Clinical and teaching laboratories keep 5 to 10 mL test and blood tubes upright in batches: on the bench, in a refrigerator or freezer, and in a water bath. They need a 90-place tube rack that one person loads from above, a tube at a time, and carries by its top when full.

Between batches the rack is rinsed, wiped with 70% ethanol or dilute bleach, and autoclaved empty. Water must run out when it is lifted from a bath. The tubes along both long sides should be visible, so that their contents can be checked. The rack arrives ready to use and must not come apart in normal handling. It stands in low-sided trays that the laboratories already own.

| Need | Target or limit |
|---|---|
| Places | 90 |
| Tubes, round-bottomed | 12 x 75, 13 x 75 and 13 x 100 mm; go in and out freely |
| Tray, clear inside | 250 x 110 mm |
| Shortest tube, free above the rack | 15 mm or more |
| Lean of a standing tube | 2 degrees at most |
| Load | 20 N of filled tubes, standing or carried by the top |
| Cap pushed straight down on any one tube | 20 N without tipping the rack |
| Empty mass | 120 g at most |
| Temperature | -20 °C in use; 121 °C steam for 20 minutes, empty |
| Factory cost, with its share of tooling | 1.25 dollars at most |
| Volume | 100,000 a year |

---

**Ninety places in a 250 x 110 tray**

Ninety places can be 9 x 10, 5 x 18 or 6 x 15. A 13 mm tube needs an opening of about 13.5 mm and a bar beside it, so the pitch is near 16 mm. At that pitch 9 rows are over 140 mm wide and 18 columns over 280 mm long. Only 6 x 15 fits.

With about 8 mm of border, the tray allows a pitch of (250 - 8) / 15 = 16.1 mm. I take 15.8. The bars are then 2.3 mm wide below the openings' lead-ins, and the rack is 245 mm long where it stands in the tray.

**Three tiers, and how high**

A base takes the tubes' weight and a top grid limits their lean. A 12 mm tube in a single 3 mm thick grid can tilt more than 15 degrees on its way down. Over the 51 mm to the base, that puts its bottom over 13 mm off, beside the wrong seat. A centre grid at half height therefore steers it.

The top stands at 61 mm. A 75 mm tube then has at least 19 mm free to grip. The openings narrow from 13.5 to 13.3 mm, so a 12 mm tube moves 0.65 mm each way at the top grid. With 0.2 mm of play between the pieces, the worst diagonal shift is 1.2 mm. It acts 46 mm above the centre of the tube's round end, which gives 1.5 degrees.

**Seats that centre, drains that empty**

Each tube sits in a 6.5 mm square hole and sinks 0.9 mm, which centres it. Seventy 8 mm square drains lie between the seats. All are turned 45 degrees, so that their sides face each other across webs of 3.7 mm or more. Unturned, their corners would come within 2 mm.

**One folded sheet, six panels, or two frames**

The tiers need two long walls to join them.

- **One flat moulding with living hinges** needs no slides and ships flat. Laid out, it is about 420 x 265 mm. But the rack must arrive ready to use, so the factory would make five folds a rack, or 500,000 a year, and the hinges would leave squareness to the snaps.
- **Six flat panels** need six cavities and at least six seams, which works against the cost aim.
- **One rigid box** needs cores drawn from its ends. At 0.5 degrees over half the length, each core takes 1.1 mm off each face, which leaves a 3.3 mm centre grid only 1.2 mm thick at its ends.

I choose two frames of three panels. The lower frame is base, lower front wall and centre grid, open to the back. The upper frame is back wall, top grid and upper front wall, open below. Their four folds are solid corners with a 1.8 mm outside radius, and they keep the rack square. One straight push closes it.

**Polypropylene, by mass and steam**

Polystyrene and ABS soften near 100 °C. Polycarbonate stands 121 °C, but the same shape would weigh 111 x 1.20 / 0.905 = 147 g, and it costs more per kilogram. Polypropylene melts near 160 °C, resists ethanol and dilute bleach, and gives 111 g. Plain polypropylene turns brittle in a freezer, so I choose an impact copolymer. Its exact grade must be settled before the tools are cut, because they are sized for its shrinkage.

The walls have three windows each, between four 14 mm posts. Solid walls would add about 24 g and break the mass limit. Each post is in line with a bar of the grids, so the tubes on either side of it still show 7 mm of their width.

**Snaps long enough to bend**

Eight split tabs on the upper frame hold the two frames together: one under each front leg and one at the foot of each back post. Each prong is 1.8 x 1.8 mm, 7.4 mm long to its catch, and bends 0.7 mm on the way in. The strain is 1.5 x 1.8 x 0.7 / 7.4² = 3.5%, which polypropylene takes for a single closing.

If the front barbs caught directly under the 3.3 mm centre grid, the prongs would be 3.5 mm long and strain 15%. They catch instead under lugs that reach down to 27.3 mm above the bench. At the back, a notch in each post gives the same length, and the barbs catch under four ears of the base. The ears bring the width to 105 mm.

The front tab holes would come within 0.1 mm of tube openings with normal corners. A 6 mm radius on those corners leaves about 1.4 mm of plastic below the lead-ins.

The centre grid reaches back nearly 100 mm from its fold. Four studs on its rear edge click 0.8 mm into holes in the back posts and hold it both up and down.

**Carried full**

The full rack weighs 21 N. Shared evenly over eight tabs, that is 2.6 N each, or 1.3 N a prong. The barb's offset bends the prong with 1.3 x 1.45 / 0.97 = 1.9 MPa.

The top grid's ends overhang the walls by 38.6 mm and serve as handles. The end tubes pass through them, so a top as long as the base would leave the fingertips a rim of about 5 mm on a full rack. That is too little to carry glass by, so the top grid is 265 mm long, which makes each rim 15 mm. It reaches over the tray's low sides: a side 40 mm high leaves 58 - 40 = 18 mm for the fingers. The weakest section is at the notch beside the wall, through a column of openings. Held in the middle of the rim, it bears 10.5 N x 30 mm / 22 mm³ = 14 MPa, before any stress raising at the notch. Polypropylene yields near 30 MPa, an impact copolymer nearer 25. Stress raising of 25 / 14 = 1.8 would reach that, and the notch's inner corner is drawn sharp. It must get a radius, and the peak stress be worked out, before release.

**Feet outside the corner tubes**

Ten ring feet stand under the base. With the corner feet 37 mm from the long centre line, the line round them would pass only 0.7 mm outside the axis of a corner tube, and a push on the cap's edge could tip the rack. The corner feet therefore stand 46 mm from the centre line: 46 + 2.3 - 39.5 = 8.8 mm outside the axis, past a 16 mm cap's edge. Towards the rack's ends it is 117 + 2.3 - 110.6 = 8.7 mm. The tube's lean can carry the cap's edge 2 mm further out, but the empty rack's weight of 1.09 N makes up for 1.09 x 48.3 / 20 = 2.6 mm. The feet are 4.5 mm high, which keeps the back tabs' tips 1.9 mm off the bench.

**What moulding asks of the shape**

Both pieces are injection moulded. I estimate a 22 s cycle, still to be tested. That is about 610 hours a year for each tool, so one cavity each is enough.

- **Lower frame:** a long slide draws backwards from between the tiers. At 0.5 degrees a face it takes the base from 2.8 to 1.9 mm and the centre grid from 3.3 to 2.4 mm. One degree would release more easily but leave the base about 1 mm thick at the back. A short slide forms the front wall's face and windows.
- **Upper frame:** a slide on each wall forms its face, windows and barbs. Ribs above the front barbs run up to the top grid, so that the core draws past them.
- **Both:** openings and windows have 2 degrees of draft.

Nothing is bought in, and there are no screws or glue.

**Closing the rack**

1. Trim the gates. The sprue's stub under the base is cut level with the feet.
2. Stand the lower frame on its feet, with a bar through its open ends to back the centre grid's rear edge.
3. Lower the upper frame. The front tabs enter 9.8 mm from home and the back ones 4.5 mm.
4. Press over the posts until eight tabs and four studs click. A prong needs 3 x 1400 x 0.87 x 0.7 / 7.4³ = 6.3 N to bend, which on its 30 degree lead-in, with friction of 0.3, makes about 13 N a tab.

**Check against the brief**

| Target | Verdict |
|---|---|
| 90 places | Met for tubes whose caps are narrower than the 15.8 mm pitch: 6 x 15; open for 16 mm caps |
| Tubes go in and out freely | To be tested: about 0.3 mm clear on a 13 mm tube, and the two mouldings must shrink alike |
| Tray 250 x 110 mm | Met as drawn: 245 x 105 mm over the ears, which leaves 5 mm of width for thicker back posts; the 265 mm top passes above the tray's sides and leaves room for fingers if they are 40 mm high or less, which is to be checked |
| 15 mm free to grip | Met: 19 mm in the back row, the lowest |
| Lean 2 degrees | Met: 1.5 degrees with a 12 mm tube |
| 20 N of tubes | Met standing: even without its middle feet, the base would bear only 20 N x 103 mm / 8 / 89 mm³ = 2.9 MPa. To be tested when carried, with a radius in the notch: a full rack leaves a 15 mm rim to hold, and the handles bear 14 MPa of the copolymer's 25 or so, before any stress raising at the notch |
| 20 N push, no tipping | Met, on the cap's outer edge too: the feet reach 8.7 mm or more outside a corner tube's axis, and the empty rack's weight makes up for the tube's lean |
| Mass 120 g | Met as drawn: 111 g; each millimetre of thickness on the four back posts will add 4 x 14 x 54.6 x 0.000905 = 2.8 g, so 3 mm is the most they can take |
| Side tubes visible | Met: about 7 mm or more of each tube's width shows; the rails hide the lowest 7 mm and 8.5 mm bands higher up |
| Ethanol, dilute bleach | Met: polypropylene resists both |
| Water runs out | Met: 70 drains, which stay open when the rack is full |
| Does not come apart | Not met on the estimate: the barbs catch 0.7 mm, but the studs can be bowed out; to be tested with deeper studs |
| -20 °C | To be tested: polypropylene turns brittle in the cold, so the rack is of an impact copolymer, tougher there but a little softer |
| 121 °C steam | To be tested for warping; let it cool on a flat surface |
| 1.25 dollars | Not costed; served by polypropylene, two single-cavity tools, no bought parts and one closing push; the copolymer, machine time, closing and the tools' share must be priced before the tools are ordered |
| 100,000 a year | Met on the estimated cycle |

I accept these weak spots, apart from the studs, the lift by the centre grid and the wide caps:

- The rack does not pack flat, and its two tools with slides cost more than one flat tool.
- About 15 N on the middle of the empty top grid may bow the walls off the studs. This is an estimate still to be tested; a thumb clicks them back. The rack must not come apart, so the studs must reach deeper into the posts. The back tabs pass them with only 0.2 mm to spare, so the posts must thicken outward by as much and take the tabs with them; how deep, and how much harder it then closes, has to be tested.
- Lifted by the centre grid's ends, the load hangs on the front fold and the two end studs. Half of 21 N is about 5 N a stud, and the deeper studs must be worked out to hold it.
- Tubes with 16 mm safety caps fit only in every second place. The buyer has yet to say whether all 90 may wear them; if so, the pitch must grow to about 16.1 mm, the most that the tray allows.
- The places carry no letters or numbers.
- An empty rack floats in a bath.

The model that follows doesn't have the deeper studs, the thicker back posts and the notches' radii yet, and they hold up its release.

design.py (build123d, millimetres) builds the pieces and their assembly, and ends with product, the parts list, where each made piece names the folder of its shop programs. Its other words: bodies: what moves as one, the first standing still; joins: how the copies of a body hold; joints: a tree, each at 0 in the pose drawn; loose: taken away before the rest moves; stops: copies that meet at the end of a range; order: each copy with the way it comes from, and how far; show: about six seconds of the product at work; tube: a soft hose that may be pinched shut; prop: only held or worked on; carries: the load of its use; yearly: how many are made in a year; spec: the ratings, loads, sizes and flows of such a product.

FILE: design.py
"""Rack for 90 tubes: two polypropylene mouldings of three panels each, which snap together for good."""
from functools import cache
from math import radians, sqrt, tan

from build123d import *


LENGTH, WIDTH, HEIGHT, CENTRE_TOP = 245, 103, 61, 34.5
TOP_LENGTH, GRIP_X = 265, 125  # the top grid's ends are handles: they reach over the tray's sides and are held in the middle of their rims
PANEL, CORNER_R = 3, 10  # thickness of the top grid and the walls; the tiers' corners
CENTRE, BASE = 3.3, 2.8  # thickness at the front; the slide between these tiers leaves them 0.9 thinner at the back
DRAFT, FINE_DRAFT, EDGE_R = 2, 0.5, 0.6  # the fine draft is for inner faces, snaps and lugs
SLOPE = tan(radians(FINE_DRAFT))

COLUMNS, ROWS, PITCH = 15, 6, 15.8
FIRST_X, FIRST_Y = -(COLUMNS - 1) / 2 * PITCH, -(ROWS - 1) / 2 * PITCH
OPENING, OPENING_R, WIDE_R = 13.5, 1.5, 6  # 13.3 at the underside: the hole for 13x75 and 13x100 tubes
MOUTH = 0.5
SEAT, DRAIN, SEAT_R = 6.5, 8, 1  # a seat under each tube, a drain between every four

POST, RAIL, WINDOW_R = 14, 8.5, 2
POST_BARS = (2, 5, 10, 13)  # each post is in line with a bar of the grids
POSTS = [(n - COLUMNS / 2) * PITCH for n in POST_BARS]
WALL_L = 2 * POSTS[-1] + POST
INSIDE = WIDTH / 2 - PANEL  # the walls' inner faces
LUG_W, LUG_L, LUG_H, LUG_R = 2.4, 4, 3, 1.1  # round-ended lugs brace the back wall under the top grid

FOLD_R, FOLD_SUNK, FOLD_DROP = 1.8, 0.2, 4.5  # a fold's radius; its relief's depth, and reach along the wall
NOTCH, MITRE, MITRE_RISE = 1.2, 0.7, 2.3  # at each end of a fold: the notch in the tier, and the step that shows the wall's mitre

# Eight split tabs with square catches, one under each leg and back post; their prongs bend 0.7 on the way in
PRONG, TAB_SLOT, TAB_L, BARB, PLAY = 1.8, 1.6, 7.4, 0.9, 0.2
HEAD, BARB_LAND, LEAD_IN, NOSE, TIP_GAP, TIP_R = 2.4, 0.4, 30, 0.5, 2, 0.3
TAB_W = TAB_SLOT + 2 * PRONG
HOLE_W, HOLE_D = TAB_W + 2 * PLAY, PRONG + 2 * PLAY
RIB_W = 3  # each prong of a leg springs from a rib, whose shoulder stands on the centre grid
CATCH_W, CATCH_L = 1.8, 2.8  # the legs' barbs hook under square lugs of the lower wall
EAR_W, EAR_L, EAR_R, TAB_NOTCH = 10, 5, 1.5, 7.6  # the posts' barbs hook under ears of the base, and spring from a notch
STUD_L, RUNWAY_L = 1, 19.7  # square studs on the centre grid run up a ramped groove in each back post and click into its hole

FOOT_H, FOOT_D, FOOT_WALL = 4.5, 5, 1.5  # ring feet
FEET = ((117, 46), (POSTS[-1], 41), (2 * PITCH, 0))  # mirrored: outside the corner tubes' caps, a little inside the walls and under the middle
SPRUE_D = 3.6  # the sprue's stub under the base is cut level with the feet

MARK_DEPTH, GRID_MARK, POST_MARK, LEG_MARK, LEG_MARK_UP = 0.15, 3, 5, 8, 5  # round marks of the tool's pins
FOLD_MARK, FOLD_MARK_DEPTH = 4.5, 0.05
MARKED_BARS = {2: (-5.5, -3.5, -1.5, 0.5, 3.5, 5.5), 1: (-6.5, -4.5, -2.5, 2.5, 4.5, 6.5), 0: (-1.5, 1.5)}  # in pitches, y: x
END_MARK_X = 119.6
FOLD_MARKS, CENTRE_FOLD_MARKS = [0, *POSTS], [i * PITCH for i in (-5, -3, 0, 3, 5)]

# Panels are drawn with their outer face on z = 0 and stand at these places. A grid's front is at +y; a wall's y is the height.
AT_BASE, AT_CENTRE, AT_TOP = Pos(Z=FOOT_H), Pos(Z=CENTRE_TOP) * Rot(X=180), Pos(Z=HEIGHT) * Rot(X=180)
AT_BACK = Pos(Y=WIDTH / 2) * Rot(X=90)
AT_FRONT = Rot(Z=180) * AT_BACK
EDGES = [Rot(Z=turn) * Pos(Y=-WIDTH / 2) for turn in (0, 180)]  # a tier's long edges, at -y and +y

# The drafted inner faces: the base's top, the centre grid's underside, and the inside of a wall of the upper frame.
BASE_FACE = Plane((0, -WIDTH / 2, FOOT_H + BASE)).rotated((-FINE_DRAFT, 0, 0))
CENTRE_FACE = Plane((0, -WIDTH / 2, CENTRE_TOP - CENTRE)).rotated((FINE_DRAFT, 0, 0))
WALL_FACE = Plane((0, HEIGHT - PANEL, PANEL)).rotated((FINE_DRAFT, 0, 0))

WALL_FOOT = FOOT_H + BASE - (WIDTH - PANEL) * SLOPE  # the back wall stands on the base
LEG_TAB_Y, POST_TAB_Y, POST_TAB_Z = PLAY + PRONG - INSIDE, WIDTH / 2 - PRONG, FOOT_H - PLAY + TAB_L
LEG_TABS = [Pos(x, LEG_TAB_Y, CENTRE_TOP) * Rot(Z=180) for x in POSTS]
POST_TABS = [Pos(x, POST_TAB_Y, POST_TAB_Z) for x in POSTS]

TUBE_D, TUBE_L, TUBE_WALL, TUBE_LIFT = 13, 75, 0.8, 60  # a 13x75 tube
SEAT_Z = FOOT_H + BASE - (WIDTH / 2 + FIRST_Y - SEAT / 2) * SLOPE
TUBE_Z = SEAT_Z + sqrt(TUBE_D**2 - SEAT**2) / 2 - TUBE_D / 2
TUBE_GRIP = [FIRST_X, FIRST_Y, TUBE_Z + TUBE_L - TUBE_D / 2]
MIN, MID, MAX = Align.MIN, Align.CENTER, Align.MAX


def marks(places, diameter):
    """Round marks in the outer face of the panel that is being built."""
    with Locations(places):
        Cylinder(diameter / 2, 2 * MARK_DEPTH, mode=Mode.SUBTRACT)


def tier(thickness, length=LENGTH):
    """A plate with a rounded rim, cut back where the walls pass."""
    with BuildPart() as plate:
        with BuildSketch():
            RectangleRounded(length, WIDTH, CORNER_R)
        extrude(amount=thickness)
        draft(plate.faces().sort_by(Axis.Z)[1:-1], Plane.XY.offset(thickness), -DRAFT)
        fillet(plate.edges().group_by(Axis.Z)[0], EDGE_R)
        with Locations(EDGES):
            Box(WALL_L + 2 * NOTCH, 2 * PANEL, 2 * thickness, mode=Mode.SUBTRACT)
    return plate.part


def grid(thickness, length=LENGTH):
    with BuildPart() as panel:
        add(tier(thickness, length))
        crossings = [(i * PITCH, k * PITCH) for j, bars in MARKED_BARS.items() for i in bars for k in {-j, j}]
        marks(crossings + GridLocations(2 * END_MARK_X, 2 * PITCH, 2, 3).locations, GRID_MARK)
    return panel.part


@cache
def opening(wide):
    """The room of one tube opening with its lead-in; wide lists the corners, as signs of x and y, that have the wide radius."""
    with BuildPart() as room:
        with BuildSketch() as square:
            Rectangle(OPENING, OPENING)
            for corner in ((-1, -1), (1, -1), (1, 1), (-1, 1)):
                fillet(square.vertices().sort_by_distance(Vector(corner) * OPENING)[0], WIDE_R if corner in wide else OPENING_R)
        extrude(amount=CENTRE)
        draft(room.faces().sort_by(Axis.Z)[1:-1], Plane.XY, DRAFT)
        Box(OPENING + 3 * MOUTH, OPENING + 3 * MOUTH, MOUTH, align=(MID, MID, MAX))
        chamfer(room.faces().filter_by(Plane.XY).sort_by(Axis.Z)[1].inner_wires()[0].edges(), MOUTH)
    return room.part


def openings(place, front_corners):
    """The tube openings of a grid. Its four outer corners are wide, and the front_corners, given as (column, side)."""
    wide = {(i, ROWS - 1, side, 1) for i, side in front_corners}
    wide |= {(i, j, x, y) for i, x in ((0, -1), (COLUMNS - 1, 1)) for j, y in ((0, -1), (ROWS - 1, 1))}
    return [place * Pos(FIRST_X + i * PITCH, FIRST_Y + j * PITCH) * opening(tuple(c[2:] for c in wide if c[:2] == (i, j)))
            for i in range(COLUMNS) for j in range(ROWS)]


def diamonds(side, columns, rows):
    """Square holes through the base, turned 45 degrees, which widen downward."""
    with BuildPart() as hole:
        with BuildSketch(Plane(AT_BASE)):
            RectangleRounded(side, side, SEAT_R, rotation=45)
        extrude(amount=BASE)
        draft(hole.faces().sort_by(Axis.Z)[1:-1], Plane.XY.offset(FOOT_H + BASE), DRAFT)
    return GridLocations(PITCH, PITCH, columns, rows) * hole.part


def wall(bottom, top, sill, head):
    """A wall from bottom to top, with three windows from sill to head between its posts."""
    with BuildPart() as frame:
        with BuildSketch(Plane.XZ.offset(-top)) as section:
            Trapezoid(WALL_L, PANEL, 90 - DRAFT, rotation=180, align=(MID, MAX))
            fillet(section.vertices().group_by(Axis.Y)[0], EDGE_R)
        extrude(amount=top - bottom)
        with BuildSketch():
            for left, right in zip(POSTS, POSTS[1:]):
                with Locations(((left + right) / 2, (sill + head) / 2)):
                    RectangleRounded(right - left - POST, head - sill, WINDOW_R)
        extrude(amount=PANEL, taper=DRAFT, mode=Mode.SUBTRACT)
        rims = frame.faces().sort_by(Axis.Z)[0].edges().filter_by_position(Axis.X, POSTS[0], POSTS[-1])
        fillet(rims.filter_by_position(Axis.Y, bottom + PLAY, top - PLAY), EDGE_R)
    return frame.part


def fold_skin(depth):
    with BuildSketch(Plane.YZ) as section:
        Polygon((0, 0), (PANEL, 0), (PANEL, depth), (depth, depth), (depth, FOLD_DROP), (0, FOLD_DROP), align=None)
        fillet(section.vertices().sort_by_distance((depth, depth))[0], FOLD_R + FOLD_SUNK - depth)
    return section.sketch


def fold(marked):
    """What a square corner loses to become a fold: its rounded relief, marks, and mitred ends. y runs along the tier, z along the wall."""
    with BuildPart() as room:
        extrude(fold_skin(FOLD_SUNK + FOLD_MARK_DEPTH), WALL_L / 2, both=True)
        with BuildSketch(Plane((0, 0, 0), x_dir=(1, 0, 0), z_dir=(0, 1, 1))), Locations([(x, 0) for x in marked]):
            Ellipse(FOLD_MARK / 2, 0.4 * FOLD_MARK)  # a round mark, wrapped round the fold
        extrude(amount=PANEL, mode=Mode.INTERSECT)
        extrude(fold_skin(FOLD_SUNK), WALL_L / 2, both=True)
        with BuildSketch(Plane.YZ.offset(-WALL_L / 2), Plane.YZ.offset(WALL_L / 2 - MITRE)):
            Polygon((0, 0), (PANEL, 0), (PANEL, MITRE_RISE), align=None)
        extrude(amount=MITRE)
    return room.part


def tab_section():
    """A tab from the side, with its tapered nose; its back, at y = 0, has the core's draft."""
    land, tip = TAB_L + BARB_LAND / 2, TAB_L + HEAD
    with BuildSketch(Plane.YZ) as section:
        Polygon((0, 0), (land * SLOPE, -land), (NOSE, -tip), (PRONG - NOSE, -tip), (PRONG, -land), (PRONG, 0), align=None)
    return section.sketch


def tab():
    """Two barbed prongs that point down, with blunt tips."""
    inner, outer, tip = TAB_SLOT / 2, TAB_W / 2, -TAB_L - HEAD
    crest, ramp = outer + BARB, (HEAD - BARB_LAND) * tan(radians(LEAD_IN))
    with BuildPart() as prongs:
        with BuildSketch(Plane.XZ) as face:
            Polygon((inner, 0), (inner, -TAB_L), (TIP_GAP / 2, tip), (crest - ramp, tip), (crest, -TAB_L - BARB_LAND),
                    (crest, -TAB_L), (outer, -TAB_L), (outer, 0), align=None)
            fillet(face.vertices().group_by(Axis.Y)[0], TIP_R)
        extrude(amount=-PRONG)
        extrude(tab_section(), POST, both=True, mode=Mode.INTERSECT)
        mirror(about=Plane.YZ)
    return prongs.part


def runway():
    """The groove inside a back post, from its tab up to a ramp that ends just under the stud's hole."""
    with BuildPart() as room:
        with BuildSketch():
            Rectangle(TAB_NOTCH, PANEL, align=(MID, MAX))
        extrude(amount=RUNWAY_L, taper=FINE_DRAFT)
        split(bisect_by=Plane((0, -STUD_L, RUNWAY_L)).rotated((LEAD_IN - 90, 0, 0)), keep=Keep.BOTTOM)
    return room.part


def base():
    """The plate on its feet, with four holed ears at the back for the posts' tabs."""
    with BuildPart() as foot:
        with BuildSketch(Plane.XZ), Locations(((FOOT_D - FOOT_WALL) / 2, FOOT_H / 2)):
            Trapezoid(FOOT_WALL, FOOT_H, 90 - DRAFT)
        revolve(axis=Axis.Z)
    with BuildPart() as panel:
        add(AT_BASE * tier(BASE))
        with Locations(AT_BASE * EDGES[1]):  # the back wall stands on this sill
            Box(WALL_L, PANEL, BASE, align=(MID, MIN, MIN))
        extrude(AT_BASE * EDGES[1] * fold_skin(FOLD_SUNK), WALL_L / 2, both=True, mode=Mode.SUBTRACT)
        with BuildSketch(Plane(AT_BASE)), Locations([(x, INSIDE) for x in POSTS]):
            RectangleRounded(EAR_W, 2 * EAR_L, EAR_R)
        extrude(amount=BASE)
        with BuildSketch(Plane(AT_BASE)), Locations([(x, POST_TAB_Y + PRONG / 2) for x in POSTS]):
            Rectangle(HOLE_W, HOLE_D)
        extrude(amount=BASE, taper=FINE_DRAFT, mode=Mode.SUBTRACT)
        split(bisect_by=BASE_FACE, keep=Keep.BOTTOM)
        with Locations([(i, j, FOOT_H) for x, y in FEET for i in (-x, x) for j in {-y, y}]):
            add(foot.part, rotation=(180, 0, 0))
        Cone(SPRUE_D / 2 - FOOT_H * tan(radians(DRAFT)), SPRUE_D / 2, FOOT_H, align=(MID, MID, MIN))
    return panel.part


def centre_grid():
    """Four square studs on its back edge hold it both up and down."""
    with BuildPart() as panel:
        add(AT_CENTRE * grid(CENTRE))
        with BuildSketch([Plane.YZ.offset(x) for x in POSTS]), Locations((INSIDE, CENTRE_TOP)):
            Rectangle(STUD_L, CENTRE, align=(MIN, MAX))
        extrude(amount=TAB_W / 2, both=True)
        split(bisect_by=CENTRE_FACE, keep=Keep.TOP)
    return panel.part


def lower_wall():
    """Closed windows, and two catch lugs inside each post."""
    catch = CENTRE_TOP - TAB_L + PLAY
    with BuildPart() as panel:
        add(wall(FOOT_H, CENTRE_TOP, FOOT_H + RAIL, CENTRE_TOP - RAIL))
        marks([(x, (FOOT_H + CENTRE_TOP) / 2) for x in POSTS], POST_MARK)
        with BuildSketch(Plane.XY.offset(PANEL)), Locations([(x + side * (HOLE_W + CATCH_W) / 2, catch) for x in POSTS for side in (-1, 1)]):
            Rectangle(CATCH_W, CENTRE_TOP - catch - CENTRE / 2, align=(MID, MIN))
        extrude(amount=CATCH_L, taper=FINE_DRAFT)
    return AT_FRONT * panel.part


def back_wall():
    with BuildPart() as panel:
        add(wall(WALL_FOOT, HEIGHT, FOOT_H + RAIL, HEIGHT - RAIL))
        with BuildSketch(), Locations([(x, CENTRE_TOP + PLAY) for x in POSTS]):  # the studs' holes
            Rectangle(HOLE_W, CENTRE - (WIDTH - PANEL) * SLOPE + 2 * PLAY, align=(MID, MAX))
        extrude(amount=PANEL, taper=FINE_DRAFT, mode=Mode.SUBTRACT)
        split(bisect_by=WALL_FACE, keep=Keep.BOTTOM)
    return AT_BACK * panel.part


def upper_wall():
    """A rail with four legs."""
    with BuildPart() as panel:
        add(wall(CENTRE_TOP, HEIGHT, CENTRE_TOP - RAIL, HEIGHT - RAIL))
        marks([(x, CENTRE_TOP + LEG_MARK_UP) for x in POSTS], LEG_MARK)
        split(bisect_by=WALL_FACE, keep=Keep.BOTTOM)
    return AT_FRONT * panel.part


def make_lower_frame():
    """Base, lower front wall and centre grid, open to the back."""
    with BuildPart() as hole:  # for a leg's tab, with a lead-in behind it
        with BuildSketch():
            Rectangle(HOLE_W, HOLE_D, align=(MID, MIN))
        extrude(amount=CENTRE, taper=-FINE_DRAFT)
        with BuildSketch(Plane.YZ):
            Polygon((0, CENTRE), (HOLE_D / 2, 0), (HOLE_D + MOUTH, CENTRE), align=None)
        extrude(amount=HOLE_W / 2, both=True)
    with BuildPart() as frame:
        add([base(), lower_wall(), centre_grid()])
        add([AT_BASE * EDGES[0] * fold(FOLD_MARKS), AT_CENTRE * EDGES[1] * fold(CENTRE_FOLD_MARKS)], mode=Mode.SUBTRACT)
        with Locations([(x, -INSIDE, CENTRE_TOP - CENTRE) for x in POSTS]):
            add(hole.part, mode=Mode.SUBTRACT)
        add(diamonds(SEAT, COLUMNS, ROWS) + diamonds(DRAIN, COLUMNS - 1, ROWS - 1), mode=Mode.SUBTRACT)
        add(openings(AT_CENTRE, [corner for n in POST_BARS for corner in ((n - 1, 1), (n, -1))]), mode=Mode.SUBTRACT)
    return frame.part


def make_upper_frame():
    """Back wall, top grid and upper front wall, open below."""
    with BuildPart() as lug:
        with BuildSketch():
            Rectangle(LUG_W, LUG_H + PANEL / 2, align=(MID, MIN))
        extrude(amount=-LUG_L, taper=FINE_DRAFT)
        fillet(lug.edges().group_by(Axis.Z)[0].filter_by(Axis.Y), LUG_R)
    with BuildPart() as frame:
        add([back_wall(), AT_TOP * grid(PANEL, TOP_LENGTH), upper_wall()])
        add([AT_TOP * edge * fold(FOLD_MARKS) for edge in EDGES], mode=Mode.SUBTRACT)
        with Locations([(x, INSIDE - LUG_H, HEIGHT - PANEL) for x in POSTS]):
            add(lug.part)
        with BuildSketch(LEG_TABS), GridLocations(TAB_SLOT + RIB_W, 0, 2, 1):  # the legs' ribs
            Rectangle(RIB_W, PANEL, align=(MID, MIN))
        extrude(amount=HEIGHT - PANEL - CENTRE_TOP, taper=-FINE_DRAFT)
        with BuildSketch(POST_TABS):  # the posts' notches
            Rectangle(TAB_NOTCH, 2 * PANEL)
        extrude(amount=-TAB_L, taper=-FINE_DRAFT, mode=Mode.SUBTRACT)
        with Locations(POST_TABS):
            add(runway(), mode=Mode.SUBTRACT)
        with Locations(LEG_TABS + POST_TABS):
            add(tab())
        add(openings(AT_TOP, [(i, -1) for i in range(COLUMNS)]), mode=Mode.SUBTRACT)  # room for a number beside each column
    return frame.part


def make_tube():
    with BuildPart() as tube:
        for radius, mode in ((TUBE_D / 2, Mode.ADD), (TUBE_D / 2 - TUBE_WALL, Mode.SUBTRACT)):
            with BuildSketch(Plane.XZ):
                with BuildLine():
                    RadiusArc((radius, TUBE_D / 2), (0, TUBE_D / 2 - radius), radius)
                    Polyline((0, TUBE_D / 2 - radius), (0, TUBE_L), (radius, TUBE_L), (radius, TUBE_D / 2))
                make_face()
            revolve(axis=Axis.Z, mode=mode)
    return tube.part


if __name__ == "__main__":
    assembly = Compound(children=[
        Location() * make_lower_frame(),  # Lower frame-1
        Location() * make_upper_frame(),  # Upper frame-1
        Location((FIRST_X, FIRST_Y, TUBE_Z)) * make_tube(),  # Tube-1
    ])

product = {
    "name": "90-place tube rack",
    "yearly": 100000,
    "pieces": {
        "Lower frame": {"folder": "lower_frame", "material": "PP", "finish": "#ee4650 plastic"},
        "Upper frame": {"folder": "upper_frame", "material": "PP", "finish": "#ee4650 plastic"},
        "Tube": {"bought": "test tube 13 x 75", "material": "borosilicate glass 3.3", "finish": "clear", "grams": 5, "prop": True},
    },
    "bodies": {"rack": ["Lower frame-1", "Upper frame-1"], "tube": ["Tube-1"]},
    "joins": [["Upper frame-1", "Lower frame-1", "snap"]],
    "joints": [{"name": "tube", "type": "slide", "on": "rack", "moves": "tube", "at": [FIRST_X, FIRST_Y, TUBE_Z], "axis": [0, 0, 1],
                "range": [0, TUBE_LIFT], "loose": True}],
    "stops": [{"joint": "tube", "at": 0, "between": ["Tube-1", "Lower frame-1"]}],
    "order": [{"put": ["Lower frame-1"]}, {"put": ["Upper frame-1"], "from": [0, 0, 1], "travel": CENTRE_TOP},
              {"put": ["Tube-1"], "from": [0, 0, 1], "travel": TUBE_LIFT}],
    "show": [{"move": {"tube": TUBE_LIFT}, "seconds": 3}, {"move": {"tube": 0}, "seconds": 3}],
    "carries": [{"on": ["Lower frame-1"], "newtons": 20}],  # 90 filled glass tubes, which stand on the base
    "spec": {
        # The hole only: at this pitch, tubes with 16 mm caps take every second place
        "mates": [["Upper frame-1", "13x75 hole"], ["Lower frame-1", "13x75 hole"]],
        "wetted": ["Lower frame-1", "Upper frame-1"], "meets": ["water", "ethanol", "bleach", "autoclave"], "range_c": [-20, 121],  # autoclaved empty
        "loads": [{"on": "Lower frame-1", "newtons": 20, "way": [0, 0, -1], "at": [FIRST_X, FIRST_Y, SEAT_Z]}],  # a cap pushed on a corner tube
        "size": [TOP_LENGTH, 105, None], "grams": 116,  # the rack 111, the tube 5
        "acts": [
            {"act": "tube into hole", "joint": "tube", "from": TUBE_LIFT, "to": 0, "grip": "Tube-1", "at": TUBE_GRIP, "hold": "Upper frame-1",
             "by": [["Tube-1", "Upper frame-1"]], "curve": [[TUBE_LIFT, -0.05], [0, -0.05]], "source": "worked"},
            {"act": "lift", "mate": "bench", "from": 0, "to": 100, "grip": "Upper frame-1", "at": [GRIP_X, 0, HEIGHT - PANEL],
             "by": ["weight"], "curve": [[0, 0], [0.5, 1.1], [100, 1.1]], "source": "worked"},
            {"act": "tube from hole", "joint": "tube", "from": 0, "to": TUBE_LIFT, "grip": "Tube-1", "at": TUBE_GRIP, "hold": "Upper frame-1",
             "by": [["Tube-1", "Upper frame-1"]], "curve": [[0, 0.05], [TUBE_LIFT, 0.05]], "source": "worked"},
        ],
    },
}
